Dear design office,

Our city's parks and public order department wants a self-driving outdoor security patrol robot for squares, parks and housing estates. Guards can't be everywhere at night. We buy by public tender, about 100 robots a year, and accept each delivery against the figures below.

The robot must pass a 700 mm gate, turn round on a 1.2 m path and stay under 1,400 mm in height. Our van's lift platform takes 950 mm in length and 120 kg. It should patrol at 1.5 m/s or more, climb 12 degree slopes and get over 30 mm steps. It works 8 hours on a charge in all weathers, with its electrical equipment to IP65.

Our docks charge 48 V batteries with 20 A. Their two spring contacts are 225 and 265 mm above the ground, 30 mm wide, and reach 60 mm out of the dock. A full charge should take 3 hours at most.

It must see all round by day and in the dark, speak to people, carry a warning light and let anyone call for help. Notices go on the upright 19 inch screen that we stock: 340 x 438 mm, 4.2 kg, on a 100 x 100 mm hole pattern.

The public will be close by. If it touches someone it must stop, even if its computer has hung. It must stop short of steps and water's edges, driving either way. Without power it must hold on the slope, yet one person must be able to push it away on level ground.

Our depots do the repairs. One technician with hand tools must reach the fuses, and scratched or broken covers should be replaceable one at a time.

You build vehicles in small series, so please plan without hardened moulds or press tools, and for assembly by hand.

Kind regards,
Fleet procurement, parks and public order

# The design

**What the paths ask**

I take 100 kg as the working mass, so a wheel carries 245 N. A 12 degree slope pulls with 100 x 9.81 x sin 12 = 204 N. The hardest cases for the drive are the 30 mm step and the turn on the spot.

**1. Turning on a 1.2 m path: four driven wheels, no steering**

- A steered front axle loses. With a 500 mm wheelbase and 45 degrees of lock at the inner wheel, the body sweeps a circle of about 2.3 m.
- Two driven wheels with castors turn well enough. But with half the weight on them they need a friction of tan 12 / 0.5 = 0.43 to climb. Four driven wheels need 0.21, which matters on wet leaves.
- So the wheels on each side drive against the other side. The rounded bumper corners sweep 934 mm.

**2. Torque at the wheel: a motor in each hub**

- Two geared motors in line with each axle, some 80 mm across, would hang down to 42 mm above the ground in the middle of the robot, where the belly plate is at 118 mm. A 250 W direct-drive hub motor keeps that height free.
- At 231 rpm a 165 mm wheel runs at 2.0 m/s, and 250 W give 10 N m continuously. The peak is 24 N m for some seconds, at low speed.
- Slope: 204 / 4 x 0.0825 = 4.2 N m. Step: 245 x 0.0636 = 15.6 N m. Turn on dry paving: 0.8 x 245 x 0.775 x 0.0825 = 12.5 N m. The last two use the peak rating, briefly.
- The fixed axle is 42CrMo4, 16 mm across with a 9 mm bore for the motor's lead. Wheel load and side force in a turn give 31 N m at the carrier, 60 mm inboard: 31,000 / 362 = 86 MPa. Quenched and tempered, it yields at about 750 MPa, which leaves room for shocks and notches.
- The 6002 and 6003 bearings sit 48 mm apart. The worse one sees about 123 + 16,200 / 48 = 460 N, far below the smaller one's static rating of 2,850 N.

**3. Keeping four wheels on the ground**

- A rigid chassis would lift a wheel over a hollow and lose grip just when it turns. Each wheel therefore has its own suspension.
- Two level 6061 arms, 110 mm long, guide each hub carrier. Being parallel and level, they keep thrust and motor torque from lifting the body.
- Travel is 110 x sin 12 = 23 mm up and 13 mm down. The 37 N/mm spring acts 66 mm out on the arm, so the wheel sees 37 x 0.6² = 13 N/mm.

**4. Stopping without a computer**

- A spring-applied 12 N m brake on each wheel gives 4 x 12 / 0.0825 = 582 N, against 204 N on the slope. Brakes on two wheels would again need twice the friction.
- Each brake has a latching hand release. Its switch opens the stop loop, so the robot can't drive with a lever latched.
- Rubber sensing edges wrap both ends and run back along the corners. They, the red palm button and the stop button act through a safety relay that drops the contactor, removes the drive torque and sets the brakes.
- Two drop sensors at each end meet the ground 1.25 m beyond the axle, ahead of the wheels' outer edges. From 2 m/s on the level the stop is estimated at 0.75 m dry and 0.81 m wet.

**5. A clear view for the lidar**

- On the roof, 1.2 m up, a beam 15 degrees below level meets the ground 4.5 m away. At 0.48 m it does so at 1.8 m. So the lidar sits in an open deck between chassis and body.
- Four pillars carry the body. Set radially, each hides about 5 degrees; set crosswise, each would hide about 20.
- Inside each cover stands a 40 x 15 x 2 steel tube, with room beside it for leads.
- Four night cameras look out of the head, one each way, with a thermal camera in front. Six sonars sit in the upper deck's rim.

**6. Eight hours and the dock**

- A 48 V, 40 Ah battery holds 1,920 Wh, or 240 W for 8 hours. It lies low between the axles and slides out sideways.
- At 20 A it charges in about 2 hours. The rear contact pads are 80 mm wide, so the dock may be 25 mm off to either side. They lie 36.5 mm inside the bumper's face, within the dock's 60 mm reach.
- Inlets lead only to the battery's charge port, so plugging in doesn't make the drive rail live.

**7. Rain and repairs**

- Sealing the whole body would trap heat and need long gaskets. Instead each electrical unit is sealed, and the covers are a vented rain screen that drains below.
- Air enters through filters behind the front grille and leaves behind the rear screen.
- The left grey panel is a hatch with one security screw, in front of the 12 V fuses. The 48 V fuses are behind the front chassis panel's two screws and a box lid's four, but for the battery's own, which is behind the left chassis side's five.

**How 100 a year shapes the pieces**

- Chassis frame: 24 mild-steel tubes, 25 x 25 x 2, sawn and welded in a jig. Sleeves take the bolts' clamping force.
- Plates and body frame: 5052 aluminium, laser-cut. The 6 mm plates are tapped; the thin sheets take clinch nuts where they need threads.
- Arms, carriers, drums and axles: milled or turned, with bearing seats cut to fit.
- Large covers: 3 mm ASA, ABS or PC, vacuum-formed with draft and round corners, then routed.
- Wheel caps, pillar covers and top cap: injection-moulded. All use aluminium tools, and so can the tyres' mould; none is hardened.
- Camera housing, chin, nape and port well: sintered PA12, which needs no moulds for 100 of each a year.
- Bought: motors, encoders, brakes, dampers, battery, drivers, sensors, computers and standard fasteners.

**Leads that move and leads that climb**

- Motor and brake leads follow the carriers with slack spans.
- Power, data, charging and stop leads go up inside the pillars and through split, sealed entries in the roof plate.
- Each kind of box lead has its own keying.

**Assembly from the ground up**

1. Weld and coat the frame; build the four hub motors.
2. Hang arms, dampers and carriers; fit belly plate, battery, drivers and bumpers.
3. Add the deck plate, pillar cores, wheels, lidar, boxes and chassis covers.
4. Bond both decks and the pillar covers into a cage, lower it over the cores and screw on the roof plate.
5. Build up plinth, chin, baffle, computers, sheet frame, cameras and antennas.
6. Add screen, cap, light bar, face, sides and grey panels.
7. Test the stop loop, spray, slope, step, stopping and docking.

**Check against the brief**

- Gate and platform: met, 626 of 700 mm wide and 831 of 950 mm long, or up to 831 + 85 = 916 mm with the larger battery below, which leaves 34 mm for the scanners.
- Height: met, 1,240 of 1,400 mm over the light bar.
- Mass: not shown. The 100 kg are assumed; the weights of all pieces and leads must be added up, and confirmed on the scales. The changes below may take it to the platform's 120 kg. Each wheel then needs 1.2 x 4.2 = 5.0 N m on the slope and 1.2 x 15.6 = 18.7 N m at the step, and the brakes hold 1.2 x 204 = 245 N, all within their ratings.
- Turn on a 1.2 m path: met, 934 mm, or at most 934 + 85 = 1,019 mm with the larger battery.
- Speed: met, 2.0 m/s on the level and 1.5 m/s on slopes, where the stop before a drop sets the limit.
- Slope: met on torque, 4.2 of 10 N m.
- Step: torque suffices, 15.6 of 24 N m; grip at the edge to be tested.
- 8 hours: to be tested. The estimated draw is 235 W of the 240 W available, so there is hardly any reserve for an ageing battery. Aged to 80%, it needs 235 x 8 / 0.8 = 2,350 Wh when new, so over 50 Ah with the scanners below; the measured draw must set the size. The case already fills its bay, so the frame must grow lengthwise, by 170 x 60 / 40 - 170 = 85 mm at the 60 Ah that 3 hours at 20 A allow at most; weight grows too.
- All weathers: not shown. Lithium cells mustn't be charged below freezing and lose capacity in the cold, so the battery needs a heater, which isn't in the model yet. The heat inside the body in summer sun must be worked out.
- IP65: to be tested with dust and water jets. The light line, the dock contacts and the bumpers' sensing edges have no rating yet, and some other units are only called sealed, potted, waterproof or weatherproof; all must be ordered with one.
- Dock and 3 hour charge: met with 40 Ah, about 2 hours. Up and down, the 14 mm pads leave 7 mm less half a contact's height, which the buyer must state. The larger battery takes over 50 / 20 = 2.5 hours, and the current falls off towards the end, so its charge must be timed.
- All-round sight: to be tested. Four cameras face four ways, and each lens must cover 90 degrees.
- Speech, call button, warning light and stocked screen: met by two 10 W speakers and a microphone, the palm button's contact to the computer, a 20 W light bar and the back plate's 100 x 100 mm holes.
- Stop on touch: met at both ends and the corners, from 148 to 172 mm above the ground, by the hard-wired stop. Missed along 510 mm of each flank, which has no sensing edge and can brush somebody in a turn on the spot. The edge gives only 16 mm, so the robot slows to 0.1 m/s over the last 0.2 m. That slowing relies on sensors and software; an unseen obstacle is hit harder. Below the edge, the tyres stand only some 80 mm behind its face and can reach a foot before it feels the leg, so each needs a low sensing guard that clears 30 mm steps. The edge must run on along both flanks, removable for the battery and the chassis side, and a safety scanner rated for outdoor use at each end must stop the robot through the safety relay before it hits anyone. Only at a safely monitored 0.1 m/s may the edge guard alone, or the scanners would bar the gate and the dock.
- Stop before a drop: met by estimate at steps, not shown at water's edges. The sensors sit 70 mm from the centre line and the tyres reach out to 227 mm, so sensors that looked straight ahead would let a wheel get to a slanting edge first. Each socket is therefore turned 11 degrees outward, and its sensor meets the ground 229 mm out. It sits 284 mm from the robot's middle and looks 1,215 mm on, which is 284 + 1,215 - 250 = 1,249 mm beyond the axle. At full speed downhill, 12 degrees lengthen the dry stop to about 1.1 m, and at 120 kg to 1.5 m, past the spot that the sensors watch, so the controller keeps to 1.5 m/s on slopes. Of the dry stop on the level, 0.45 m is braking; at 120 kg that means 4 / (2 x 1.2 x 0.45) = 3.7 m/s², which wet ground still bears. With 0.15 s of delay, a stop down 12 degrees then takes 0.15 x 2 + 2² / (2 x (3.7 - 2.04)) = 1.5 m from 2 m/s, and 0.15 x 1.5 + 1.5² / (2 x (3.7 - 2.04)) = 0.90 m from 1.5 m/s. Water's edges are another matter, as a pond may lie level with its bank: the controller must take a missing echo for a drop, and trials must show what the sensors return from still, rippled and leafy water.
- Hold without power: met, 582 against 204 N, from a friction of 0.21.
- Push by one person: to be tested; four levers must be turned first.
- Fuses with hand tools: met. Inside the battery's sealed case its own 40 A fuse would be out of reach, so it sits under a sealed screw cap on the battery's left end, behind the left chassis side's five screws.
- Covers one at a time: met on the chassis, missed on the lidar deck, which is one bonded cage, on the top cap and the camera housing, which are bonded together, and on the plinth and the chin, whose screws lie under other pieces. Removing a body side or the nape also means peeling off the camera band. The housing must be screwed on; the buyer is asked whether the rest may stay, with the cage as one spare.
- A further weak spot: a sideways push of about 981 x 0.204 / 1.1 = 180 N at 1.1 m height tips the robot. A leaning adult can do that, and the upright screen leaves the body no room to get lower. So the wheels must move out by about 30 mm a side under the chassis covers, with the bumper stays moved out of their way, and low ballast must bring the robot up to the platform's 120 kg. That gives 1,177 x 0.234 / 1.1 = 250 N on the level, and less across a slope; whether it is enough, a tipping test must show. The tyres then reach 227 + 30 = 257 mm out, past the drop sensors' 229 mm, so the sensors' sockets must turn from 11 to 14 degrees with them: that meets the ground 270 mm out and 1.23 m beyond the axle.

**Not yet fit to patrol among people**

The model that follows lacks the flank edges, the tyres' guards, the scanners, the battery heater, the wider track with its ballast, the larger battery and the screwed-on camera housing. All but the last hold up its release.

design.py (build123d, millimetres) builds the pieces and their assembly, and ends with product, the parts list, where each made piece names the folder of its shop programs. Its other words: bodies: what moves as one, the first standing still; joins: how the copies of a body hold; joints: a tree, each at 0 in the pose drawn; stops: copies that meet at the end of a range; loops: pins that close a linkage; rolls: how it runs on the floor; springs: their two ends; cables: drawn only; order: each copy with the way it comes from, and how far; show: about six seconds of the product at work; along: threaded on before the wire is fixed; yearly: how many are made in a year; spec: the ratings, loads, sizes and flows of such a product; drives: what moves each axis. Part 1 of 5:

FILE: design.py
"""Four-wheel-drive security patrol robot. z is up, the front looks toward -y, +x is the robot's left."""
import functools
import math

from build123d import *


# ---- Wheels
WHEEL_D, TYRE_W, RIM_D = 165, 46, 132
AXLE_Y, TRACK_X, AXLE_Z = 250, 204, WHEEL_D / 2
TREAD_BLOCKS = 30
CAP_D, CAP_FLAT_D, CAP_TOP, CAP_WALL = 131, 100, 35, 2

# ---- Chassis shell and bumpers
WALL = 3  # of every vacuum-formed cover
DRAFT = 3
GLUE_GAP = 0.2
TAPE = 0.13  # adhesive transfer tape under the light line, the band and the panes
SEAM = 0.4
EDGE_BREAK = 0.3  # on cut edges that a hand meets
HULL_X, HULL_Y, HULL_R = 276, 373, 100
HULL_SEAM_X = 139
HULL_END_Y = HULL_Y + 2
HULL_TOP, HULL_HEM, SKIRT_HEM = 328, 172, 117
SKIRT_Y, ARCH_Y = 160, 208
SCOOP_TOP, SCOOP_Y, SCOOP_SLOPE, SCOOP_DEPTH, SCOOP_LEAN = 226, 172, 42, 4, 6
SCOOP_INSET, SCOOP_BEVEL = 6, 40
CONTACT_ZS, CONTACT_W, CONTACT_H = (225, 265), 80, 14
BUMPER_X, BUMPER_Y, BUMPER_R, BUMPER_END, BUMPER_Z = 313, 415.5, 135, 255, 160
EDGE_W, EDGE_H, BAR_W, BAR_H, BAR_HOLE = 16, 23, 12, 20, 10
BRACKET_X, BRACKET_T = 112.5, 5
STAY_Y, STAY_WIDTHS, STAY_BOLT_PITCH = 268, (60, 48, 24), 40  # a stay's width at the side rail, at its knee and at the bar
EDGE_CAP_L = 8

# ---- Lidar deck
LOWER_RIM, UPPER_RIM = 332, 623
TABLE_X, TABLE_Y, TABLE_R = 165, 246, 20
UPPER_X, UPPER_Y, UPPER_R = 234, 336, 50
# half width, half length, corner radius; heights of rim, table and cone; radii of the cone's foot and top
LOWER_DECK = (HULL_X, HULL_Y + 1, HULL_R, 26, 71, 128, 146, 66)
UPPER_DECK = (UPPER_X, UPPER_Y, UPPER_R, 29, 75, 128, 144, 62)
LIDAR_D, LIDAR_H, LIDAR_Z = 108, 76, 438
PILLAR_ANGLE, PILLAR_T, PILLAR_WALL = 34, 25, 2.2
PILLAR_TAPER = 2.3  # each side is so much fuller at the foot, for the mould's core
PILLAR_FLARE = ((-14, 6), (2, 4.5), (3.5, 2.5), (6.5, 0.9), (11, 0))  # height over the deck, and spread; it ends in a land, not a feather edge
PILLAR_HOLLOW = ((-16, 5.8), (0.5, 4), (3, 1.9), (6.5, 0.6), (11, 0))
PILLAR_SEAM_ZS = (433, 526)
PILLAR_IN, PILLAR_FOOT_OUT, PILLAR_HEAD_OUT = 287, 422, 384
CORE_R, CORE_W, CORE_T = 328, 40, 15  # 2.8 clear of the cover on each side
CORE_ROOM, LEAD_WAY = 3, 16  # the decks' windows round a core, and inboard of it for the leads
SONAR_D, SONAR_Z = 18, 611
DROP_X, DROP_Y, DROP_D, DROP_HEAD_D, DROP_HOLE = 70, 284, 24, 28, 48
DROP_TILT, DROP_TURN, DROP_SINK = 38, 11, 13  # aslant in its socket, which is turned outward in its hole, a drop sensor meets the ground 1249 beyond the axle and 229 from the middle
PLAQUE_Y, PLAQUE_W, PLAQUE_L, PLAQUE_T = 312, 106, 80, 1.5
BUTTON_HOLE = 22.3  # IEC 60947-5-1
PLATE_T = 6
ROOF_Z, ROOF_LAP, ROOF_EDGE_R = 631, 1, 3  # the roof plate laps over the upper deck's rim, and drips clear of it
ROOF_SEAL_W, ROOF_SEAL_T = 8, 3  # foam, squeezed to 2

# ---- Upper body
BODY_Z, BODY_TOP = 648, 1148
BODY_X, BODY_FRONT, BODY_REAR = 185, -262, 286
SIDE_LEAN, FRONT_LEAN, REAR_LEAN = 6, 26, 14
SIDE_DEPTH, SIDE_EDGE_R, BROW_R = 16, 13, 45
NAPE = ((168, BODY_TOP), (179, 1104), (168, 1081))
SHOULDER_Z = 1065
PLINTH_X, PLINTH_FRONT, PLINTH_REAR = 207, -298, 304
SIDE_HEM = 0.5  # the sides end so far over the plinth
PLINTH_DRAIN = 1.5  # what gets into the body runs out under the plinth
PLINTH_WINDOW_X, PLINTH_EARS, EAR_W = 178, ((163, -200), (110, 265)), 24
FLOAT_HOLE, WIDE_WASHER = 6.4, (4.3, 12, 1.6)  # a plastic cover grows and shrinks under its M4 screws
SEAT, WASHER_SEAT_D = 0.5, 16  # formed sheet varies in thickness, so washers and panes lie on routed seats
HOLLOW_DEPTH, GREY_H, GREY_BEVEL = 7, 7, 9
HOLLOW_RIM = ((330, 665), (28, 684), (-80, 762), (68, 1068), (200, 1122), (330, 1122))
HOLLOW_FLOOR = ((330, 684), (44, 718), (-10, 776), (82, 1047), (200, 1096), (330, 1096))
PANEL_SEAM_Z, PANEL_SEAM_W, LOCK_AT = 1000, 1, (135, 1022)
FINGER_RECESS, FINGER_DEPTH = ((19, 779), (55, 780), (66, 769), (58, 741)), 1.5  # its floor is flat
HATCH_INSET, HATCH_TOP, SIDE_SCREW_INSET = 36, 990, 19  # under the grey panels
PANEL_SLIDE, HOOK_REACH, HOOK_W, HOOK_T, HOOK_PAD, LOCK_D = 7, 5, 12, 3, (30, 20, 2.5), 12
BUTTON_AT, BUTTON_D = (-18, 1039), 58
BUTTON_PIN_V, BUTTON_PIN_HOLE = 23, 3.2  # keeps the button from turning
BAND_Z, BAND_H, BAND_FRONT, BAND_T, BAND_R = 1126, 33, 2, 1.5, 14
SIDE_CAMERA_Y, LENS_HOLE, LENS_PANE_D = 82, 22, 28
STOP_X, STOP_BOSS_D, STOP_BOSS_H, STOP_PAD = 68, 28, 12, 1.5  # the stop button stands on the nape, proud of the rear display
PORT_AT, PORT_L, PORT_H = (-90, 689), 122, 62
GRILLE_Z, GRILLE_PITCH, GRILLE_SLOT, GRILLE_ROWS, GRILLE_END = 655, 13.5, 8, 4, -170
GRILLE_RIB_X, GRILLE_RIB = 58, 5
CHIN_BOW = 9
CHIN_HEM = 0.8  # the chin ends so far over the plinth, whose height scatters by 0.6
FACE_FOOT, FACE_HEAD, FACE_CORNER = 103, 434, 58  # along the front slope
FACE_BACK, FACE_EDGE, FACE_BEVEL, FACE_CROWN, CROWN_R = -4, 16, 10, 32, 1400
FACE_BOSS_X, FACE_BOSS_VS, FACE_BOSS_D, FACE_PILOT = 95, (150, 395), 14, (3.6, 14)
SCREEN_AT, SCREEN_W, SCREEN_H = 285, 236, 160
SLOT_AT, SLOT_L, SLOT_H = 404, 158, 22
SLOT_LENS_XS, SLOT_LENS_D = (-55, 0, 55), 12
OVAL_AT, OVAL_L, OVAL_H = 168, 68, 28
CAP_Z, CAP_REAR = 1163, 158
CAP_INSIDE_R = WALL / 2
HOUSING_W, HOUSING_FRONT, HOUSING_FOOT, HOUSING_BROW, HOUSING_TOP = 92, -91, 1094, 1152, 1172
HOUSING_REAR, HOUSING_SCOOP = 22, 28
LIGHT_Y, LIGHT_W, LIGHT_L, LIGHT_Z, LIGHT_TOP, LIGHT_FOOT_X = 80, 292, 144, 1191, 1240, 92
LIGHT_BASE_T, LIGHT_BELT, LENS_RIB_X, LENS_RIB_W = 6, 12, 74, 6
DISPLAY_W, DISPLAY_L, DISPLAY_T, DISPLAY_AT, DISPLAY_OFF = 340, 438, 22, 228, 9
PANE_W, PANE_H, PANE_T = 80, 46, 1.5
PANE_TAPE, PANE_LEDGE = 0.5, 4  # foam tape lets the housing grow under the glass
DOOR_SCREW_V, DOOR_NOTCH_V, DOOR_NOTCH_W = -14, -21, 9
DOOR_RETAINER, TETHER_U = (4, 9, 0.8), 48
CONTACT_SCREW_X = 55
CHIN_SCREW_Y, CHIN_FOOT_T = -203, 5

# ---- Hub motor: z runs outward along the axle from the middle of the tyre
DRUM_MOUTH, DRUM_FLOOR, DRUM_FACE, DRUM_TOP = -25, 19, 24, 31.5
MAGNET_D, MAGNET_BORE, MAGNET_HALF, MAGNETS = 110, 100, 14, 30
STATOR_D, STATOR_SLOTS, STATOR_SEAT, STATOR_Z = 99, 27, 18, -2
COVER_FACE, COVER_BACK, COVER_BOSS_D, COVER_BOSS = -19, -29, 47.6, -37
COVER_PCD, COVER_SCREW_COUNT = 120, 6
RING_BORE, RING_CORD, RING_Z, RING_GROOVE = 107, 2, -22, 2.7
HUB_BORE, HUB_RING_BORE, HUB_RING_Z = 48, 45, -33.5  # an O-ring on the cover's boss seals the brake's hub, which turns with it: squeezed 25%
B6002, B6003 = (15, 32, 9), (17, 35, 10)  # bore, outside, width
SEAT_FIT = 0.02  # bearing seats are N7, and the key seat P9
JOURNAL_FIT, END_FLOAT = 0.012, 0.2  # journals are g6: the inner rings stand still under their load, and slide on by hand
SEAL = (17, 30, 5)
AXLE_D, AXLE_COLLAR, AXLE_BORE, AXLE_END = 16, 22, 9, -110
AXLE_FLAT, FLAT_L = 6.5, 26  # the flat ends 10 inside the carrier, clear of the greatest bending
KEY_W, KEY_L, KEY_Z = 5, 16, 7
LEAD_D, POTTING_L = 6, 20
LEAD_SLOT, LEAD_SLOT_L, LEAD_SLOT_Z = 8, 14, -11
RIM_GROOVE_ZS, RIM_GROOVE_W, RIM_GROOVE_DEPTH = (-5, 13), 6, 3  # they key the tyre, which is vulcanised on
ENCODER_D, ENCODER_T, ENCODER_SEAT, ENCODER_R, PEG_D, PEG_PITCH = 60, 1.5, 1, 24, 3, 12
WEB_HOLE = 6  # the encoder's lead passes through the stator's web
BRAKE_D, BRAKE_FACE, BRAKE_HUB_D, BRAKE_FLOAT = 92, -33, 70, 1
BRAKE_PCD, DRIVE_PIN_D, DRIVE_PIN_L = 58, 5, 14
DRIVE_PIN_HOLE = (DRIVE_PIN_D - SEAT_FIT, DRIVE_PIN_L / 2 + 0.6)
LEVER_L, LEVER_W, LEVER_T, LEVER_Z, LEVER_TURN = 80, 12, 4, -56, 20
RELEASE_SWITCH, PLUNGER_R, PLUNGER_D, PLUNGER_L = (20, 11, 10), 51, 4, 2

# ---- Suspension: two level arms of one length guide each hub carrier, so that neither thrust nor torque lifts the body.
# u runs from the pivot toward the wheel, w up
PIVOT_Y, ARM_PITCH = 140, 65
PIVOT_ZS = (AXLE_Z + ARM_PITCH, AXLE_Z + 2 * ARM_PITCH)
ARM_X, ARM_W, ARM_H, ARM_END_R, ARM_L = 121, 46, 26, 12, AXLE_Y - PIVOT_Y
ARM_NECK, ARM_SHOULDER, FORK_U, FORK_R, LEG_T = 24, 34, 40, 8, 9
CARRIER_BOSS, CARRIER_KNEE, CARRIER_NECK = 15, 38, 56
BUSH_BORE, BUSH_D, BUSH_L, BUSH_FLANGE_D, BUSH_FLANGE, BUSH_PRESS = 15, 17, 12, 23, 1, 0.04
EYE_U, EYE_D, EYE_WIDE, EYE_HOLE = 66, 18, 20, 8.2
CLAMP_L, CLAMP_T, CLAMP_GAP, CLAMP_PITCH = 48, 21, 1, (32, 24)
BRAKE_SCREW_U, BRAKE_SCREW_W = 15, 28
BUMP, DROOP = 12, 7  # degrees: 23 mm up and 13 down at the wheel
DAMPER_L, SEAT_LOW, SEAT_T, PRELOAD_D, PRELOAD_T = 115, 19, 3, 28, 5
SPRING_D, SPRING_WIRE, SPRING_COILS, SPRING_FREE, SPRING_FITTED = 40, 5.5, 6, 81.5, 72  # 37 N/mm, 350 N at ride height: 13 N/mm and 210 N at the wheel
SLEEVE_L = ARM_W + 2 * BUSH_FLANGE + 0.3  # the bushes' flanges locate arm and carrier sideways, with this end float
CHEEK_T, CHEEK_SPAN = 5, SLEEVE_L + 0.2  # the cheeks are welded against a gauge block, and the bolt draws them in
FORK_OUT, CHEEK_EDGE = CHEEK_SPAN + 2 * LEG_T, 18

# ---- Frame
TUBE, TUBE_WALL, TUBE_R = 25, 2, 3
CRUSH_D, CRUSH_WALL, CRUSH_HOLE, CRUSH_SINK = 10, 1.5, 10.2, 13  # sleeves in the tubes, where bolts pass through; welded in countersinks and dressed flush
FLOOR_Z, FRAME_TOP = 120, 300
SIDE_RAIL_X, KEEL_X, POST_X = 227.5, 50, 100
SILL_Y, RAIL_Y, END_Y, DAMPER_Y = 100, 220, 322.5, PIVOT_Y + EYE_U
POST_L = FRAME_TOP - FLOOR_Z - 2 * TUBE
BUMPER_BOLT_ZS = (180, 215)
BELLY_T, BELLY_SCREW_YS, BELLY_TIP = 2, (129, 281), (360, 155)
BATTERY, TRAY_LIP = (330, 170, 115), 11  # lifted over the lip, it slides out under a side rail
BATTERY_HANDLE, HANDLE_D = (110, 32, 75), 12  # span, reach and height
FUSE_CAP_AT, FUSE_CAP_D, FUSE_CAP_H = (30, 40), 30, 8  # on the battery's left end, under the handle
TRAY_T, STRAP_X, STRAP_W = 2, 120, 30
PAD_L, PAD_T, PAD_SQUEEZED, PAD_Y = 25, 5, 4, 55  # four pads press the battery down with 210 N: it stays put to 2 g
DRIVER_YS = (170, 238)
DECK_Z = FRAME_TOP + PLATE_T
DECK_PLATE = (524, 722, 86)
DECK_WELL, DECK_TONGUE = (140, 200), (85, 50)  # half sizes of the opening over the battery, and of the tongues that carry the lidar
DECK_WINDOW, DECK_WINDOW_X = (66, 64), 107
FOOT_X, FOOT_BOLT_PITCH, CORE_CAP_T, CORE_SCREW_PITCH = 180, 40, 10, 18
CORE_Z = DECK_Z + PLATE_T
CORE_TOP = ROOF_Z - PLATE_T - CORE_CAP_T
HANGER = (30, 30, 3, 30)  # the angles that carry the chassis covers: leg, upstand, wall, length
WING_HANGER = 18  # one of them holds each end of a chassis side, so far from the seam

# ---- Electrics
BOX, BOX_Z, BOX_FLOOR, BOX_LID_T = (160, 100, 41), 222, 3, 6  # upright behind the end panels, with the lid outward
BOX_SCREW_X, BOX_SCREW_PITCH, LUG_W, LUG_L, LUG_T = 71.5, 50, 38, 70, 4
BOARD, BOARD_Z, BOARD_T = (132, 88), 10, 1.6
SOCKET_D, SOCKET_PITCH, SOCKET_Y, SOCKET_L, SOCKET_PLUG_L = 20, 27, 30, 10, 20
PINS, PIN_PLAY = {35: 2.1, 50: 3}, 0.1  # a socket's power pins: amperes and diameter
PIN_R, PIN_ANGLES, KEYING_STEP = 4.4, (270, 150, 30), 25  # the first pin looks toward the board's middle
MAIN_FUSE_AT = (-26, 2)
GROMMET_BORE, GROMMET_HOLE, ENTRY_WAY, ENTRY_PITCH = 40, 46, 8, 16
PLUG_L = 8
PEDESTAL_T, PEDESTAL_W, PEDESTAL_TOP, PEDESTAL_KNEE, PEDESTAL_TOE, PEDESTAL_RING = 4, 64, 78, 95, 127, (46, 68)
LIDAR_PITCH, LIDAR_PLATE, LIDAR_PLATE_PITCH = 62, (104, 116), (84, 96)
BAY_X, BAY_L, BAY_T, BAY_FLANGE = -179, 170, 3, 29  # the plate behind the right chassis cover, for what may need changing
BOSS_X, BOSS_Y, BOSS_D = 135, 100, 25

# ---- Frame of the upper body
SHEET_T = 2
FRAME_DEPTH, FLANGE, FLANGE_SCREW = HOLLOW_DEPTH + WALL, 28, 17
CROWN_PLATE_Z, CROWN_PLATE_T = 1100, 3
BACK_FACE, VESA = -3, 100
OUTLET_L, OUTLET_W, OUTLET_VS = 90, 6, (352, 364, 376, 388)  # the fans' air leaves behind the display
SHELF_Z, SHELF_T, SHELF_Y, SHELF = ROOF_Z + 110, 6, 68, (250, 250)
SHELF_WINDOWS = ((0, 110, 150, 70), (-54, 2, 56, 50), (54, 2, 56, 50))  # under its units: x, y, length, width
BAFFLE_Y, BAFFLE_Z, BAFFLE_TOP, BAFFLE_FOOT, BAFFLE_GAP = -165, 672, 725, 27, 4
TRIM_W, TRIM_GRIP, TRIM_SQUEEZE = 12, 8, 1.5  # the seal on the baffle's edge, squeezed 27%
FAN_X, FAN_T, SPEAKER_X, FILTER_T = 35, 25, 102, 5
AIR_SENSOR_Y, AIR_LEAD_HOLE = -200, 12
ANTENNA_D, ANTENNA_H, ANTENNA_STUD, ANTENNA_AT = 14, 54, (10, 10), ((68, 24), (38, 143))  # over all the frame's metal, under the plastic cap
CAMERA_REACH, SIDE_CAMERA_X, REAR_CAMERA_Y = 55, 77, 115
WELL_DEPTH, SOCKET_U = 30, 28
SEAL_BOSS_AT, PORT_BOSS_AT = (-168, 755), (5, 665)  # bosses hold each side on the baffle's seal, and the right one against the charging plug
SIDE_BOSS_L, SIDE_BOSS_BORE = FRAME_DEPTH - WALL, 5  # the bore takes an M4 insert
WINDOW_WAY = (115, 810)  # where their screws pass through a service window


def sin(degrees):
    return math.sin(math.radians(degrees))


def cos(degrees):
    return math.cos(math.radians(degrees))


def tan(degrees):
    return math.tan(math.radians(degrees))


ON = (Align.CENTER, Align.CENTER, Align.MIN)
UNDER = (Align.CENTER, Align.CENTER, Align.MAX)
UP, DOWN = (0, 0, 1), (0, 0, -1)
BOTH = (1, -1)
CORNERS = ((1, -1), (-1, -1), (1, 1), (-1, 1))  # front left, front right, rear left, rear right


def at(point, way=UP, across=None):
    """A place at a point, with its z along way."""
    way = Vector(way).normalized()
    across = across or ((0, 1, 0) if abs(way.X) > 0.9 else (1, 0, 0))
    return Plane(point, x_dir=Vector(across) - way * Vector(across).dot(way), z_dir=way).location


def grid(x, y, z=0):
    """Four places about the origin, x and y apart."""
    return [Pos(i * x / 2, j * y / 2, z) for i, j in CORNERS]


def path(corners, closed=False):
    """Straights and arcs through corners (x, y) or (x, y, radius)."""
    points, runs = [Vector(c[0], c[1]) for c in corners], []
    for k, (corner, point) in enumerate(zip(corners, points)):
        if len(corner) < 3 or not corner[2]:
            runs.append((point,))
            continue
        back, on = (points[k - 1] - point).normalized(), (points[(k + 1) % len(points)] - point).normalized()
        half = back.get_angle(on) / 2
        leg = corner[2] / tan(half)
        runs.append((point + back * leg, point + (back + on).normalized() * (corner[2] / sin(half) - corner[2]), point + on * leg))
    edges = []
    for k, run in enumerate(runs):
        if len(run) == 3:
            edges.append(Edge.make_three_point_arc(*run))
        following = runs[(k + 1) % len(runs)][0]
        if (closed or k + 1 < len(runs)) and (following - run[-1]).length > 1e-4:
            edges.append(Edge.make_line(run[-1], following))
    return Wire(edges)


def outline(corners):
    """The face within corners, looking along +z."""
    area = sum(a[0] * b[1] - a[1] * b[0] for a, b in zip(corners, [*corners[1:], corners[0]]))
    return Face(path(list(corners) if area > 0 else list(corners)[::-1], closed=True))


def shifted(corners, by, closed=True):
    """The corners of a line that runs so far to the left of the given one; radii follow."""
    points, out = [Vector(c[0], c[1]) for c in corners], []
    for k, (corner, point) in enumerate(zip(corners, points)):
        a = (point - points[k - 1]).normalized()
        b = (points[(k + 1) % len(points)] - point).normalized()
        if not closed:
            a, b = (b if k == 0 else a), (a if k == len(points) - 1 else b)
        moved = point + Vector(-a.Y - b.Y, a.X + b.X) * (by / (1 + a.dot(b)))
        radius = corner[2] - math.copysign(1, a.cross(b).Z) * by if len(corner) > 2 and corner[2] else 0
        out.append((moved.X, moved.Y, max(radius, 0)))
    return out


def inset(corners, by):
    """The corners of a closed outline, moved inward."""
    area = sum(a[0] * b[1] - a[1] * b[0] for a, b in zip(corners, [*corners[1:], corners[0]]))
    return shifted(corners, math.copysign(1, area) * by)


def strip(line, thickness):
    """The section of a sheet or wall that lies to the left of a line of corners."""
    return outline([*line, *shifted(line, thickness, closed=False)[::-1]])


def mirrored(half):
    """A whole row of corners from its half at x > 0."""
    return [*half, *((-c[0], *c[1:]) for c in half[::-1])]


def oblong(width, length, radius):
    return outline([(i * width / 2, j * length / 2, radius) for i, j in ((1, -1), (1, 1), (-1, 1), (-1, -1))])


def stadium(length, width):
    return oblong(length, width, width / 2)


def disc(diameter):
    return Face(Wire.make_circle(diameter / 2))


def turned(corners):
    """The half section of a round piece about z, from corners (radius, z)."""
    return Plane.XZ * outline(corners)


def holes(places, diameter, depth, above=0):
    """In the piece being built: a hole down from each place."""
    with Locations(*(place * Pos(0, 0, above) for place in places)):
        Cylinder(diameter / 2, depth + above, align=UNDER, mode=Mode.SUBTRACT)


def shaped_holes(places, line):
    """In the piece being built: a hole of this half section at each place."""
    with BuildPart() as tool:
        revolve(turned([(0, 0), *line]), Axis.Z)
    add([place * tool.part for place in places], mode=Mode.SUBTRACT)


def drilled(places, diameter, depth):
    """Blind holes that end in the drill's point."""
    shaped_holes(places, [(diameter / 2, 0), (diameter / 2, -depth), (0, -depth - diameter / 2 * tan(31))])


TAP_DRILL = {3: 2.5, 4: 3.3, 5: 4.2, 6: 5}


def tapped(places, d, thread, depth):
    """Blind threads, drilled on to depth."""
    core = TAP_DRILL[d] / 2
    shaped_holes(places, [(d / 2, 0), (d / 2, -thread), (core, -thread), (core, -depth), (0, -depth - core * tan(31))])


def countersunk(places, d, depth):
    """Through holes for ISO 10642 screws."""
    clear, head = {4: 4.5, 6: 6.6}[d] / 2, 1.12 * d
    shaped_holes(places, [(head, 0), (clear, clear - head), (clear, -depth), (0, -depth)])


def on_top(places, z=PLATE_T):
    """The same places in plan, on the face of a plate."""
    return [Pos(p.position.X, p.position.Y, z) for p in places]


def seen_from(place, places):
    """Places in the coordinates of the piece that stands at place."""
    return [place.inverse() * p for p in places]


# ---- The planes of the upper body
def flank(side):
    """The outer face of the body's left (1) or right (-1) side."""
    return Plane((side * BODY_X, 0, BODY_Z), x_dir=(0, side, 0), z_dir=(side * cos(SIDE_LEAN), 0, sin(SIDE_LEAN)))


FRONT = Plane((0, BODY_FRONT, BODY_Z), x_dir=(1, 0, 0), z_dir=(0, -cos(FRONT_LEAN), sin(FRONT_LEAN)))
REAR = Plane((0, BODY_REAR, BODY_Z), x_dir=(-1, 0, 0), z_dir=(0, cos(REAR_LEAN), sin(REAR_LEAN)))
BROW_LEG = BROW_R * tan((90 - FRONT_LEAN) / 2)


def on_flank(side, corners, depth=0):
    """Corners (y, z) of the robot as they lie in a flank, so deep under its face."""
    return [(side * c[0], (c[1] - BODY_Z + depth * sin(SIDE_LEAN)) / cos(SIDE_LEAN), *c[2:]) for c in corners]


def flank_x(z, depth=0):
    return BODY_X - (z - BODY_Z) * tan(SIDE_LEAN) - depth / cos(SIDE_LEAN)


def front_y(z):
    return BODY_FRONT + (z - BODY_Z) * tan(FRONT_LEAN)


def rear_y(z):
    return BODY_REAR - (z - BODY_Z) * tan(REAR_LEAN)


def between_flanks(depth):
    """All that lies deeper than depth under both flanks."""
    with BuildPart() as room:
        extrude(Plane.XZ * outline(mirrored([(flank_x(600, depth), 600), (flank_x(1300, depth), 1300)])), 500, both=True)
    return room.part


def body_profile(foot):
    """The body from the side, carried down to the height foot."""
    r = SIDE_EDGE_R + 2
    return [(rear_y(foot), foot), (rear_y(SHOULDER_Z), SHOULDER_Z, r), (*NAPE[2], 4), (*NAPE[1], r), (*NAPE[0], r), (front_y(BODY_TOP), BODY_TOP, BROW_R), (front_y(foot), foot)]


# ======== Where things stand ========
def deck_slope(sizes, x, y):
    """The place on the front or rear slope of a deck, with its z out of the face."""
    run, rise = sizes[1] - sizes[3] * tan(DRAFT) - TABLE_Y, sizes[4] - sizes[3]
    return at((x, y, sizes[4] - (abs(y) - TABLE_Y) * rise / run), (0, math.copysign(rise, y), run))


PILLARS = [Rot(0, 0, math.degrees(math.atan2(j * cos(PILLAR_ANGLE), i * sin(PILLAR_ANGLE)))) for i, j in CORNERS]
LOWER_DECK_AT, UPPER_DECK_AT = Pos(0, 0, LOWER_RIM), Pos(0, 0, UPPER_RIM) * Rot(0, 180, 0)


def sonar_places():
    """The sonars in the upper deck's rim, in its coordinates: the middle of each end, and the corners."""
    z = UPPER_RIM - SONAR_Z
    less, reach = z * tan(DRAFT), UPPER_R - z * tan(DRAFT)
    ends = [at((0, j * (UPPER_Y - less), z), (0, j * cos(DRAFT), sin(DRAFT))) for j in (-1, 1)]
    way = [Vector(i * sin(PILLAR_ANGLE + 5), j * cos(PILLAR_ANGLE + 5)) for i, j in CORNERS]
    return ends + [at(Vector(i * (UPPER_X - UPPER_R), j * (UPPER_Y - UPPER_R), z) + w * reach, w * cos(DRAFT) + Vector(0, 0, sin(DRAFT))) for (i, j), w in zip(CORNERS, way)]


SONARS = sonar_places()
DROPS = [Rot(0, 0, turn) * deck_slope(UPPER_DECK, i * DROP_X, -DROP_Y) * Rot(0, 0, i * DROP_TURN) for turn in (0, 180) for i in BOTH]  # the rear pair is for reversing
DROP_SEAT = Rot(DROP_TILT, 0, 0) * Pos(0, 0, -DROP_SINK)
PLAQUE = deck_slope(LOWER_DECK, 0, -PLAQUE_Y)


def grey_corners():
    """The six corners of a grey panel, as (y, z)."""
    floor = inset(HOLLOW_FLOOR, 1.5)

    def on_edge(a, b, y):
        return y, a[1] + (b[1] - a[1]) * (y - a[0]) / (b[0] - a[0])

    top = on_edge(floor[3], floor[4], NAPE[2][0] - 1)
    foot = on_edge(floor[1], floor[0], rear_y(HOLLOW_FLOOR[0][1] + 8) - 2)
    return [(*foot, 12), (*floor[1][:2], 15), (*floor[2][:2], 13), (*floor[3][:2], 23), (*top, 12), (rear_y(SHOULDER_Z - 4) - 2, SHOULDER_Z - 4, 12)]


def hatch_corners():
    """Under a grey panel: the way to the computers, fuses and inner screws, as (y, z)"""
    corners = grey_corners()
    foot, chin, knee, front, rear = (Vector(*c[:2]) for c in inset([*corners[:4], corners[5]], HATCH_INSET))
    tops = [a + (b - a) * ((HATCH_TOP - a.Y) / (b.Y - a.Y)) for a, b in ((knee, front), (foot, rear))]
    return [(p.X, p.Y, 10) for p in (foot, chin, knee, *tops)]


def service_window(side):
    return outline(on_flank(side, hatch_corners()))


def side_screws(side):
    """The screws under a grey panel, in the side's coordinates."""
    ring = inset(grey_corners(), SIDE_SCREW_INSET)
    return [Pos(u, v, -HOLLOW_DEPTH) for u, v in on_flank(side, [(ring[0][0] - 70, ring[0][1] + 9), *(c[:2] for c in ring[1:4])])]


def side_bosses(side):
    """Where the bosses of a side stand on the frame, in the side's coordinates."""
    return [Pos(u, v, -FRAME_DEPTH) for u, v in on_flank(side, [SEAL_BOSS_AT, PORT_BOSS_AT] if side < 0 else [SEAL_BOSS_AT])]


def panel_hooks(side):
    """Two hooks catch the window's front edge, and the third a slot under it; x runs away from the edge. In the side's coordinates."""
    foot, _, knee, front, _ = (Vector(*c[:2]) for c in on_flank(side, hatch_corners()))
    away = (front - knee).cross(Vector(UP)) * side
    return [at(knee + (front - knee) * share, UP, away) for share in (0.15, 0.85)] + [at(foot + Vector(-side * 12, -13), UP, (side, 0, 0))]


def panel_lock(side):
    return Pos(*on_flank(side, [LOCK_AT])[0])


def side_lens(side):
    return Pos(*on_flank(side, [(SIDE_CAMERA_Y, BAND_Z)])[0])


def hook_slot(side):
    length = 2 * HOOK_REACH + PANEL_SLIDE
    return panel_hooks(side)[2] * Pos(length / 2, 0) * oblong(length, HOOK_W + 7, 3.2)


def lock_slot(side):
    return panel_lock(side) * Pos(side * PANEL_SLIDE / 2, 0) * stadium(LOCK_D + PANEL_SLIDE + 2, LOCK_D + 2)


ENDS = [Rot(0, 0, 0), Rot(0, 0, 180)]  # rear or left, and front or right
FLIP = Rot(180, 0, 0)
WHEELS = [at((i * TRACK_X, j * AXLE_Y, AXLE_Z), (i, 0, 0), (0, i, 0)) for i, j in CORNERS]
BRAKES = [wheel * ENDS[i != j] for wheel, (i, j) in zip(WHEELS, CORNERS)]  # each release lever points to its end of the robot
ARMS = [at((i * ARM_X, j * PIVOT_Y, z), (j, 0, 0), (0, j, 0)) for i, j in CORNERS for z in PIVOT_ZS]
CARRIERS = [at((i * ARM_X, j * AXLE_Y, AXLE_Z), (j, 0, 0), (0, j, 0)) for i, j in CORNERS]
DAMPERS = [at((i * ARM_X, j * DAMPER_Y, PIVOT_ZS[0]), UP, (0, i, 0)) for i, j in CORNERS]
FOOT_Y = (RAIL_Y + END_Y) / 2
BOXES = [at((0, j * (END_Y - TUBE / 2), BOX_Z), (0, j, 0), (-j, 0, 0)) for j in (-1, 1)]  # power at the front, control at the rear
SOCKETS = [Pos(SOCKET_PITCH * (k - 2), SOCKET_Y) for k in range(5)] + [Pos(SOCKET_PITCH * (k - 1.5), -SOCKET_Y) * ENDS[1] for k in range(4)]
SOCKET_PINS = [Pos(PIN_R * cos(angle), PIN_R * sin(angle)) for angle in PIN_ANGLES]
# Each lead has a keying of its own, so that no plug fits a wrong socket: amperes, signal pins, and the colour of its rail
RAIL_48, RAIL_24, RAIL_DATA = "orange plastic", "blue plastic", "black plastic"
SOCKET_KINDS = {
    "Inlet socket": (35, 4, RAIL_48),
    "Traction socket": (35, 4, RAIL_48),
    "Body socket": (35, 4, RAIL_48),
    "Converter socket": (35, 4, RAIL_48),
    "Dock socket": (35, 4, RAIL_48),
    "Battery socket": (50, 4, RAIL_48),
    "Link socket": (35, 4, RAIL_24),
    "Light socket": (35, 4, RAIL_24),
    "Relay socket": (35, 9, RAIL_24),
    "Coil socket": (35, 4, RAIL_24),
    "Brake socket": (35, 4, RAIL_24),
    "Driver socket": (35, 4, RAIL_24),
    "Data socket": (35, 4, RAIL_DATA),
}
POWER_SOCKETS = ("Inlet socket", "Traction socket", "Body socket", "Blanking plug", "Converter socket", "Dock socket", "Battery socket", "Link socket", "Light socket")
CONTROL_SOCKETS = ("Relay socket", "Coil socket", "Brake socket", "Brake socket", "Data socket", "Brake socket", "Link socket", "Driver socket", "Brake socket")
BAY = at((BAY_X, 0, 0), (-1, 0, 0), UP)  # its x is the height
SIDES = [flank(i).location for i in BOTH]
PORT = SIDES[1] * Pos(*on_flank(-1, [PORT_AT])[0])
DISPLAY = REAR.location * Pos(0, DISPLAY_AT)
NAPE_LEAN = (NAPE[1][0] - NAPE[0][0]) / (NAPE[0][1] - NAPE[1][1])
NAPE_FACE = at((0, NAPE[1][0] - (BAND_Z - NAPE[1][1]) * NAPE_LEAN, BAND_Z), (0, 1, NAPE_LEAN))
STOP = NAPE_FACE * Pos(STOP_X, 0, STOP_BOSS_H)
STOP_GRIP = STOP_BOSS_H + WALL + STOP_PAD
LENS_PANES = [place * side_lens(i) * Pos(0, 0, TAPE - SEAT) for i, place in zip(BOTH, SIDES)] + [NAPE_FACE * Pos(0, 0, TAPE)]
CAMERA_PANE = at((0, HOUSING_FRONT + PANE_T, (HOUSING_FOOT + HOUSING_BROW) / 2), (0, -1, 0))
DECK_GROMMETS = [Pos(i * 42, j * 259, DECK_Z) for i, j in CORNERS if (i, j) != (1, 1)]
ROOF_ENTRIES = [Pos(x, y, ROOF_Z) for x, y in ((70, 228), (-58, -80), (100, -76))]


def about_axle(count, diameter, z, first=0):
    """Screw places in a hub motor, their heads looking inboard."""
    return [Rot(0, 0, first + 360 * k / count) * Pos(diameter / 2, 0, z) * FLIP for k in range(count)]


def on_flange(plane, side, along, out):
    """A screw place on the front or rear flange of a frame side."""
    point = plane.from_local_coords((0, along, out))
    return at((side * flank_x(point.Z, FRAME_DEPTH + FLANGE_SCREW), point.Y, point.Z), plane.z_dir)


def row(count, pitch, y, z, way):
    return [((pitch * (k - (count - 1) / 2), y, z), way) for k in range(count)]


# Bought units in flanged cases: length, width, height, and their screws' spacing across
CASES = {
    "Wheel driver": (104, 60, 30, 40),
    "Converter 24 V": (60, 70, 32, 0),
    "Converter 12 V": (100, 80, 39, 0),
    "Contactor": (50, 64, 46, 0),
    "Safety relay": (100, 60, 36, 0),
    "Sonar controller": (110, 70, 24, 0),
    "Navigation computer": (176, 140, 60, 110),
    "Amplifier": (70, 56, 26, 0),
    "Air sensor": (50, 36, 22, 0),
    "Video recorder": (186, 100, 40, 70),
    "Router": (76, 70, 28, 0),
    "Fuse block": (76, 70, 30, 0),
}
EAR, EAR_T = 11, 3
# The sockets of each electric unit, with their plugs: (point, way out)
PORTS = {
    "Wheel driver": [((x, y, 30), UP) for x, y in ((30, 0), (-38, -14), (-38, 14), (-8, -14), (-8, 14))],
    "Converter 24 V": [((-30, -20, 20), (-1, 0, 0))],
    "Converter 12 V": [((35, 18, 39), UP), ((-35, -10, 39), UP)],
    "Contactor": [((17, 32, z), (0, 1, 0)) for z in (12, 30)] + row(2, 26, -32, 24, (0, -1, 0)),
    "Safety relay": [((16, -30, 24), (0, -1, 0))] + row(3, 20, 30, 20, (0, 1, 0)),
    "Sonar controller": row(6, 18, -35, 14, (0, -1, 0)) + row(5, 18, 35, 14, (0, 1, 0)),
    "Navigation computer": row(8, 21, -70, 36, (0, -1, 0)),
    "Amplifier": [((x, y, 26), UP) for y in (-14, 14) for x in (-18, 18)],
    "Video recorder": row(6, 30, -28, 40, UP) + row(6, 30, 28, 40, UP),
    "Router": row(2, 30, -15, 28, UP) + row(1, 0, 15, 28, UP) + [((-31, y, 28), UP) for y in (-24, -8, 8, 24)],
    "Antenna": [((0, 0, -ANTENNA_STUD[1]), DOWN)],
    "Air sensor": row(2, 24, 0, 22, UP),
    "Fuse block": row(4, 19, -18, 30, UP) + row(4, 19, 18, 30, UP) + row(1, 0, 0, 30, UP),
    "Battery": [((BATTERY[0] / 2, -30, 40), (1, 0, 0))],
    "Brake magnet": [((-BRAKE_D / 2, 0, BRAKE_FACE - 17), (-1, 0, 0))],
    "Bumper edge": [((0, BUMPER_Y - EDGE_W, 0), (0, -1, 0))],
    "Light line": [((HULL_X - 8, -165, (LOWER_RIM - HULL_TOP) / 2), (-1, 0, 0))],
    "Contact block": [((CONTACT_SCREW_X + 10, 0, -7), (1, 0, 0))],
    "Stop button": [((0, 0, -26), DOWN)],
    "Call button": [((5.5 * cos(angle), 5.5 * sin(angle), -22), DOWN) for angle in (-90, 30, 150)],
    "Lidar": [((0, 0, 0), DOWN)],
    "Sonar": [((0, 0, -14), DOWN)],
    "Drop sensor": [((0, 0, -16), DOWN)],
    "Night camera": [((0, -15, 23), (0, -1, 0))],
    "Thermal camera": [((0, -15, 23), (0, -1, 0))],
    "Front screen": [((0, 0, FACE_BACK), DOWN)],
    "Depth camera": [((0, 0, FACE_BACK), DOWN)],
    "Microphone": [((0, 0, FACE_BACK), DOWN)],
    "Rear display": row(2, 14, 0, BACK_FACE, DOWN),
    "Light bar base": [((0, 0, 0), DOWN)],
    "Speaker": [((0, 0, 24), UP)],
    "Fan": [((0, 30, 12), (0, 1, 0))],
    "Charging socket": row(2, 10, 0, -18, DOWN),
    "Main switch": [((0, 0, -18), DOWN)],
}

# ---- Screw places: z points out of the head, from the face that it bears on
COVER_SCREWS = about_axle(COVER_SCREW_COUNT, COVER_PCD, COVER_BACK)
DRIVE_PINS = about_axle(3, BRAKE_PCD, COVER_BACK, 30)
CLAMP_AT = at((0, -CLAMP_GAP, 0), (0, -1, 0))
CLAMP_SCREWS = grid(*CLAMP_PITCH, CLAMP_T - 6.5)
BRAKE_SCREWS = [Pos(i * BRAKE_SCREW_U, BRAKE_SCREW_W, ARM_X - ARM_W / 2 - TRACK_X) * FLIP for i in BOTH]
BRAKE_BACK = ARM_X + ARM_W / 2 - TRACK_X
BRAKE_THREADS = [p * FLIP for p in grid(2 * BRAKE_SCREW_U, 2 * BRAKE_SCREW_W, BRAKE_BACK)]
CHEEK_OUT = ARM_X + CHEEK_SPAN / 2 + CHEEK_T
FOOT_BOLTS = [Pos(i * (FOOT_X + k * FOOT_BOLT_PITCH / 2), j * y, FRAME_TOP - TUBE) * FLIP for i, j in CORNERS for k in BOTH for y in (RAIL_Y, END_Y)]
STRAP_BOLTS = [Pos(i * STRAP_X, j * SILL_Y, FLOOR_Z + TUBE + TRAY_T) for i, j in CORNERS]
BELLY_SCREWS = [at((i * KEEL_X, j * y, FLOOR_Z - BELLY_T), DOWN) for i, j in CORNERS for y in BELLY_SCREW_YS]
BUMPER_BOLTS = [at((i * (POST_X - TUBE / 2), j * END_Y, z), (-i, 0, 0)) for i, j in CORNERS for z in BUMPER_BOLT_ZS]
STAYS = [Pos(0, j * STAY_Y) * ENDS[i < 0] for i, j in CORNERS]
STAY_BOLTS = [at((SIDE_RAIL_X + TUBE / 2 + BRACKET_T, k * STAY_BOLT_PITCH / 2, FRAME_TOP - TUBE / 2), (1, 0, 0)) for k in BOTH]
HANGERS = [e * at((HULL_X - WALL - 0.1, y, FRAME_TOP - HANGER[2]), UP, (0, 1, 0)) for e in ENDS for y in (-215, 0, 215)] + [e * at((x, HULL_END_Y - WALL - 0.1, FRAME_TOP - HANGER[2]), UP, (-1, 0, 0)) for e in ENDS for x in (-123, 123)]
HANGERS += [e * Pos(HULL_SEAM_X, j * HULL_END_Y) * Rot(0, 0, -j * DRAFT) * at((WING_HANGER, -j * (WALL + 0.1), FRAME_TOP - HANGER[2]), UP, (-j, 0, 0)) for e in ENDS for j in BOTH]
HANGER_SCREW = Pos(0, 21) * FLIP
BOX_SCREWS = grid(2 * BOX_SCREW_X, BOX_SCREW_PITCH, BOX_FLOOR)
LID_SCREWS = grid(BOX[0] - 14, BOX[1] - 14, BOX[2] + BOX_LID_T)
PEDESTAL_SCREWS = grid(2 * PEDESTAL_TOE - 20, PEDESTAL_W - 24, DECK_Z + PEDESTAL_T)
LIDAR_SCREWS = [p * FLIP for p in grid(LIDAR_PITCH, LIDAR_PITCH, LIDAR_Z - PEDESTAL_T)]
LIDAR_PLATE_SCREWS = [p * FLIP for p in grid(*LIDAR_PLATE_PITCH, LIDAR_Z - PEDESTAL_T)]
BAY_SCREWS = [Pos(BAY_X + BAY_FLANGE - 11, y, FRAME_TOP - BAY_T) * FLIP for y in (-65, 0, 65)]
CORE_SCREWS = [turn * Pos(CORE_R + k * CORE_SCREW_PITCH / 2, 0, ROOF_Z) for turn in PILLARS for k in BOTH]
BOSS_SCREWS = grid(2 * BOSS_X, 2 * BOSS_Y, ROOF_Z)
FRAME_FOOT_SCREWS = [Pos(i * (flank_x(ROOF_Z, FRAME_DEPTH) - FLANGE_SCREW - 2), y, ROOF_Z + SHEET_T) for i in BOTH for y in (60, 120, 180)]
CROWN_SCREWS = [Pos(i * (flank_x(CROWN_PLATE_Z, FRAME_DEPTH) - FLANGE_SCREW), y, CROWN_PLATE_Z + CROWN_PLATE_T) for i in BOTH for y in (5, 125)]
BACK_SCREWS = [on_flange(REAR, i, v, BACK_FACE) for i in BOTH for v in (80, 380)]
CARRIER_SCREWS = [on_flange(FRONT, i, v, FACE_BACK) for i in BOTH for v in (170, 400)]
SIDE_SCREWS = [place * p for i, place in zip(BOTH, SIDES) for p in side_screws(i)]
SIDE_BOSSES = [place * p for i, place in zip(BOTH, SIDES) for p in side_bosses(i)]
SIDE_BOSS_SCREWS = [p * Pos(0, 0, -SHEET_T) * FLIP for p in SIDE_BOSSES]
LOCKS = [place * panel_lock(i) for i, place in zip(BOTH, SIDES)]
PANEL_Z = GLUE_GAP - HOLLOW_DEPTH
PANEL_INSIDE, FRAME_INSIDE = PANEL_Z + GREY_H - WALL, -FRAME_DEPTH - SHEET_T
PLINTH_SCREWS = [Pos(i * x, y, BODY_Z - SEAT) for x, y in PLINTH_EARS for i in BOTH]
FACE_BOSSES = [FRONT.location * Pos(0, v, FACE_BACK) * end * Pos(FACE_BOSS_X, 0) for v in FACE_BOSS_VS for end in ENDS]
FACE_SCREWS = [p * Pos(0, 0, -SHEET_T) * FLIP for p in FACE_BOSSES]
DISPLAY_SCREWS = [DISPLAY * p * FLIP for p in grid(VESA, VESA, BACK_FACE - SHEET_T)]
CHIN_SCREWS = [Pos(i * GRILLE_RIB_X, CHIN_SCREW_Y, ROOF_Z + CHIN_FOOT_T) for i in BOTH]
NAPE_SCREWS = [at((i * 100, 148, CROWN_PLATE_Z), DOWN) for i in BOTH]
LIGHT_SCREWS = [at((i * LIGHT_FOOT_X, LIGHT_Y + j * 40, CROWN_PLATE_Z), DOWN) for i, j in CORNERS]
SHELF_POSTS = [Pos(0, SHELF_Y) * p for p in grid(SHELF[0] - 24, SHELF[1] - 24, ROOF_Z)]
BAFFLE_SCREWS = [Pos(i * (SPEAKER_X + 46), BAFFLE_Y + BAFFLE_FOOT - 11, ROOF_Z + SHEET_T) for i in BOTH]
AIR_LEADS = [Pos(point[0], AIR_SENSOR_Y, BAFFLE_TOP + SHEET_T) for point, _ in PORTS["Air sensor"]]
ANTENNAS = [Pos(i * x, y, CROWN_PLATE_Z + CROWN_PLATE_T) for x, y in ANTENNA_AT for i in BOTH]
CAMERAS = [Pos(x, y, CROWN_PLATE_Z + CROWN_PLATE_T) * Rot(0, 0, turn) for x, y, turn in ((-19, HOUSING_FRONT + 10 + CAMERA_REACH, 180), (SIDE_CAMERA_X, SIDE_CAMERA_Y, -90), (-SIDE_CAMERA_X, SIDE_CAMERA_Y, 90), (0, REAR_CAMERA_Y, 0), (19, HOUSING_FRONT + 10 + CAMERA_REACH, 180))]
CAMERA_SCREWS = [Pos(i * 10, 0, -CROWN_PLATE_T) * FLIP for i in BOTH]
FANS = [at((i * FAN_X, BAFFLE_Y + SHEET_T + FILTER_T, BAFFLE_Z), (0, 1, 0), (-1, 0, 0)) for i in BOTH]
SPEAKERS = [at((i * SPEAKER_X, BAFFLE_Y + SHEET_T, BAFFLE_Z), (0, 1, 0), (-1, 0, 0)) for i in BOTH]
FAN_SCREWS = [Pos(k * 25, k * 25, FAN_T) for k in BOTH]  # from behind, so that fan and filter come off inside the body
SPEAKER_SCREWS = [Pos(k * 21.5, k * 21.5, -SHEET_T) * FLIP for k in BOTH]
FACE_UNITS = {"Front screen": (SCREEN_AT, grid(150, 100)), "Depth camera": (SLOT_AT, [Pos(i * 45, 0) for i in BOTH]), "Microphone": (OVAL_AT, [Pos(i * 20, 0) for i in BOTH])}
UNIT_SCREWS = [FRONT.location * Pos(0, v, FACE_BACK - SHEET_T) * p * FLIP for v, places in FACE_UNITS.values() for p in places]
CONTACTS = at((0, HULL_END_Y - WALL, sum(CONTACT_ZS) / 2), (0, 1, 0), (-1, 0, 0))
CONTACT_SCREWS = [Pos(i * CONTACT_SCREW_X, 0, WALL) for i in BOTH]
WELL_SOCKETS = [Pos(i * SOCKET_U, 4, -WELL_DEPTH) for i in BOTH]

CASE_PLACES = {
    "Wheel driver": [Pos(0, j * DRIVER_YS[i < 0], FLOOR_Z + TUBE + PLATE_T) * ENDS[i < 0] for i, j in CORNERS],
    "Converter 24 V": [BAY * Pos(160, -35) * Rot(0, 0, 90)],
    "Converter 12 V": [Pos(-28, 229, ROOF_Z)],
    "Contactor": [BAY * Pos(234, -30)],
    "Safety relay": [BAY * Pos(185, 38)],
    "Sonar controller": [Pos(0, -20, ROOF_Z - PLATE_T) * Rot(0, 180, 0)],
    "Navigation computer": [Pos(0, 115, ROOF_Z)],
    "Amplifier": [Pos(25, -85, ROOF_Z)],
    "Air sensor": [Pos(0, AIR_SENSOR_Y, ROOF_Z)],
    "Video recorder": [Pos(0, 110, SHELF_Z + SHELF_T)],
    "Router": [Pos(-54, 2, SHELF_Z + SHELF_T)],
    "Fuse block": [Pos(54, 2, SHELF_Z + SHELF_T)],
}
BAY_UNITS = ("Converter 24 V", "Contactor", "Safety relay")
ROOF_UNITS = ("Navigation computer", "Amplifier", "Converter 12 V")


def ear_holes(name):
    length, _, _, across = CASES[name]
    return [Pos(i * (length + EAR + 1) / 2, y, EAR_T) for i in BOTH for y in ((-across / 2, across / 2) if across else (0,))]


def case_screws(*names):
    return [place * p for name in names for place in CASE_PLACES[name] for p in ear_holes(name)]


def beyond(places, grip):
    """The places of the nuts, on the far side of the grip."""
    return [p * Pos(0, 0, -grip) * FLIP for p in places]


def plugs(ports, size=(9, 7)):
    """In the unit being built: a keyed plug in each socket."""
    with Locations(*(at(point, way) * Pos(0, 0, -1) for point, way in ports)):
        Box(*size, PLUG_L + 1, align=ON)

# ======== Chassis covers ========
def hull_plan(wall, seam_x):
    """One side of the chassis from above, from the seam outward."""
    end = HULL_END_Y + (HULL_SEAM_X - seam_x) * tan(DRAFT)
    corner = HULL_END_Y - (HULL_X - HULL_SEAM_X) * tan(DRAFT)
    line = shifted([(seam_x, -end), (HULL_X, -corner, HULL_R), (HULL_X, corner, HULL_R), (seam_x, end)], wall, closed=False)
    return outline([(seam_x, line[0][1]), *line[1:3], (seam_x, line[3][1])])


def hull_body(wall=0, low=SKIRT_HEM, high=HULL_TOP, seam_x=HULL_SEAM_X):
    """The left side of the chassis with its scoop, as a solid that lies wall under the outside."""
    foot = SKIRT_HEM - 40
    rim = mirrored([(SCOOP_Y + (SCOOP_TOP - HULL_HEM + 20) / tan(SCOOP_SLOPE), foot), (SCOOP_Y + (SCOOP_TOP - HULL_HEM + 20) / tan(SCOOP_SLOPE), HULL_HEM - 20, 20), (SCOOP_Y, SCOOP_TOP, 70)])
    floor = Plane((HULL_X - SCOOP_DEPTH, 0, SCOOP_TOP), x_dir=(0, 1, 0), z_dir=(cos(SCOOP_LEAN), 0, -sin(SCOOP_LEAN)))
    rows = [(z, SCOOP_INSET - z / tan(SCOOP_BEVEL) - wall / sin(SCOOP_BEVEL)) for z in (-wall, 22)]
    with BuildPart() as body:
        extrude(Plane.XY.offset(low) * hull_plan(wall, seam_x), high - low)
        loft([floor * Pos(0, -SCOOP_TOP, z) * outline(inset(rim, by)) for z, by in rows], ruled=True, mode=Mode.SUBTRACT)
    return body.part


def hull_arch(end, beyond=30):
    """What is trimmed off under the hem, over a wheel."""
    run, foot, far = (ARCH_Y - SKIRT_Y) / (HULL_HEM - SKIRT_HEM), SKIRT_HEM - beyond, end * (HULL_END_Y + beyond)
    return outline([(end * (SKIRT_Y - beyond * run), foot), (end * ARCH_Y, HULL_HEM, 25), (far, HULL_HEM), (far, foot)])


def make_chassis_side():
    with BuildPart() as side:
        add(hull_body())
        add(hull_body(WALL, SKIRT_HEM - 5, HULL_TOP + 5, HULL_SEAM_X - 5), mode=Mode.SUBTRACT)
        for end in BOTH:
            extrude(Plane.YZ * hull_arch(end), HULL_X + 5, mode=Mode.SUBTRACT)
    return side.part


def end_panel(contacts):
    """An end of the chassis, lying flat; notches let the bumper's brackets through."""
    half, notch = HULL_SEAM_X - SEAM, BRACKET_X + BRACKET_T / 2
    with BuildPart() as panel:
        extrude(outline(mirrored([(notch - 9, HULL_HEM), (notch - 6, HULL_HEM + 14, 3), (notch + 6, HULL_HEM + 14, 3), (notch + 9, HULL_HEM), (half, HULL_HEM), (half, HULL_TOP)])), WALL)
        for z in contacts:
            extrude(Pos(0, z) * oblong(CONTACT_W + 1, CONTACT_H + 1, 3), WALL, mode=Mode.SUBTRACT)
        if contacts:
            holes([Pos(i * CONTACT_SCREW_X, sum(contacts) / 2, WALL) for i in BOTH], 4.5, WALL)
    return panel.part


def make_front_panel():
    return end_panel(())


def make_rear_panel():
    return end_panel(CONTACT_ZS)


def make_light_line():
    """Side-lit LED strip in its diffuser, between the chassis and the lower deck."""
    with BuildPart() as line:
        extrude(Pos(0, 0, TAPE) * oblong(2 * HULL_X - 1, 2 * HULL_Y + 1, HULL_R), LOWER_RIM - HULL_TOP - 2 * TAPE)
        extrude(oblong(2 * HULL_X - 17, 2 * HULL_Y - 15, HULL_R - 8), LOWER_RIM - HULL_TOP, mode=Mode.SUBTRACT)
        plugs(PORTS["Light line"], (8, 3.4))
    return line.part


def bumper_line(inward):
    """The rear bumper from above, so far inside its outer face."""
    return shifted(mirrored([(BUMPER_X, BUMPER_END), (BUMPER_X, BUMPER_Y, BUMPER_R)]), inward, closed=False)


def make_bumper_bar():
    with BuildPart() as bar:
        extrude(strip(bumper_line(EDGE_W), BAR_W), BAR_H / 2, both=True)
        holes([at(*PORTS["Bumper edge"][0]) * FLIP], BAR_HOLE, BAR_W)  # for the edge's plug
    return bar.part


def make_bumper_edge():
    """Rubber sensing edge with a closed contact strip."""
    nose = outline([(-EDGE_W, -EDGE_H / 2), (0, -EDGE_H / 2, 9), (0, EDGE_H / 2, 9), (-EDGE_W, EDGE_H / 2)])
    with BuildPart() as edge:
        sweep(Pos(BUMPER_X, BUMPER_END) * (Plane.XZ * nose), path(bumper_line(0)))
        plugs(PORTS["Bumper edge"], (7, 6))
    return edge.part


def make_edge_cap():
    """Closes the tip of the edge and the bar; z runs away from them."""
    with BuildPart() as cap:
        extrude(outline([(-EDGE_W - BAR_W, -EDGE_H / 2, 3), (0, -EDGE_H / 2, 9), (0, EDGE_H / 2, 9), (-EDGE_W - BAR_W, EDGE_H / 2, 3)]), EDGE_CAP_L)
        fillet(cap.faces().sort_by(Axis.Z)[-1].edges(), 2.5)
    return cap.part


# ======== Lidar deck ========
def level_edges(body, z):
    return [e for e in body.edges() if all(abs((e @ t).Z - z) < 0.01 for t in (0, 0.5, 1))]


@functools.cache
def deck_body(sizes, wall=0, foot=0, rim_r=6):
    """Rim, slope, table and cone of a deck, as a solid that lies wall under the outside."""
    x, y, radius, rim, table, top, cone_foot, cone_top = sizes
    slope = math.degrees(math.atan2(table - rim, (x - TABLE_X + y - TABLE_Y) / 2))
    cone = math.degrees(math.atan2(top - table, cone_foot - cone_top))
    knee = wall / cos((90 - DRAFT - slope) / 2)
    knee_in, knee_down = knee * sin((90 - DRAFT + slope) / 2), knee * cos((90 - DRAFT + slope) / 2)
    rows = [(foot, x, y, radius, wall + foot * tan(DRAFT)), (rim - knee_down, x, y, radius, rim * tan(DRAFT) + knee_in), (table - wall, TABLE_X, TABLE_Y, TABLE_R, wall * tan(slope / 2))]
    with BuildPart() as body:
        loft([Pos(0, 0, z) * oblong(2 * (a - d), 2 * (b - d), r - d) for z, a, b, r, d in rows], ruled=True)
        fillet(level_edges(body, rows[1][0]), rim_r - wall)
        fillet(level_edges(body, rows[2][0]), 40 - wall)
        less = wall * tan(cone / 2)
        revolve(turned([(0, table - wall), (cone_foot - less, table - wall), (cone_top - less, top - wall, 8 - wall), (0, top - wall)]), Axis.Z)
        fillet([e for e in level_edges(body, table - wall) if e.is_closed], 30 + wall)
    return body.part


def deck_windows():
    """Openings for the lidar, and for the pillars' cores with the leads beside them."""
    window = Pos(CORE_R - (LEAD_WAY - CORE_ROOM) / 2, 0) * oblong(CORE_W + LEAD_WAY + CORE_ROOM, CORE_T + 2 * CORE_ROOM, 4.5)
    return [disc(LIDAR_D + 2), *(turn * window for turn in PILLARS)]


def deck(sizes, ports):
    with BuildPart() as cover:
        add(deck_body(sizes))
        add(deck_body(sizes, WALL, -5), mode=Mode.SUBTRACT)
        for window in deck_windows():
            extrude(window, sizes[5] + 1, mode=Mode.SUBTRACT)
        for places, diameter in ports:
            holes(places, diameter, 8, above=2)
    return cover.part


def plaque_recess():
    return oblong(PLAQUE_W + 2 * SEAM, PLAQUE_L + 2 * SEAM, 6 + SEAM)


def make_lower_deck():
    with BuildPart() as cover:
        add(deck(LOWER_DECK, []))
        extrude(PLAQUE * Pos(0, 0, -PLAQUE_T) * plaque_recess(), WALL, mode=Mode.SUBTRACT)
    return cover.part


def make_deck_plaque():
    """Lies flush in the lower deck's front slope."""
    with BuildPart() as plaque:
        extrude(oblong(PLAQUE_W, PLAQUE_L, 6), -PLAQUE_T)
    return plaque.part
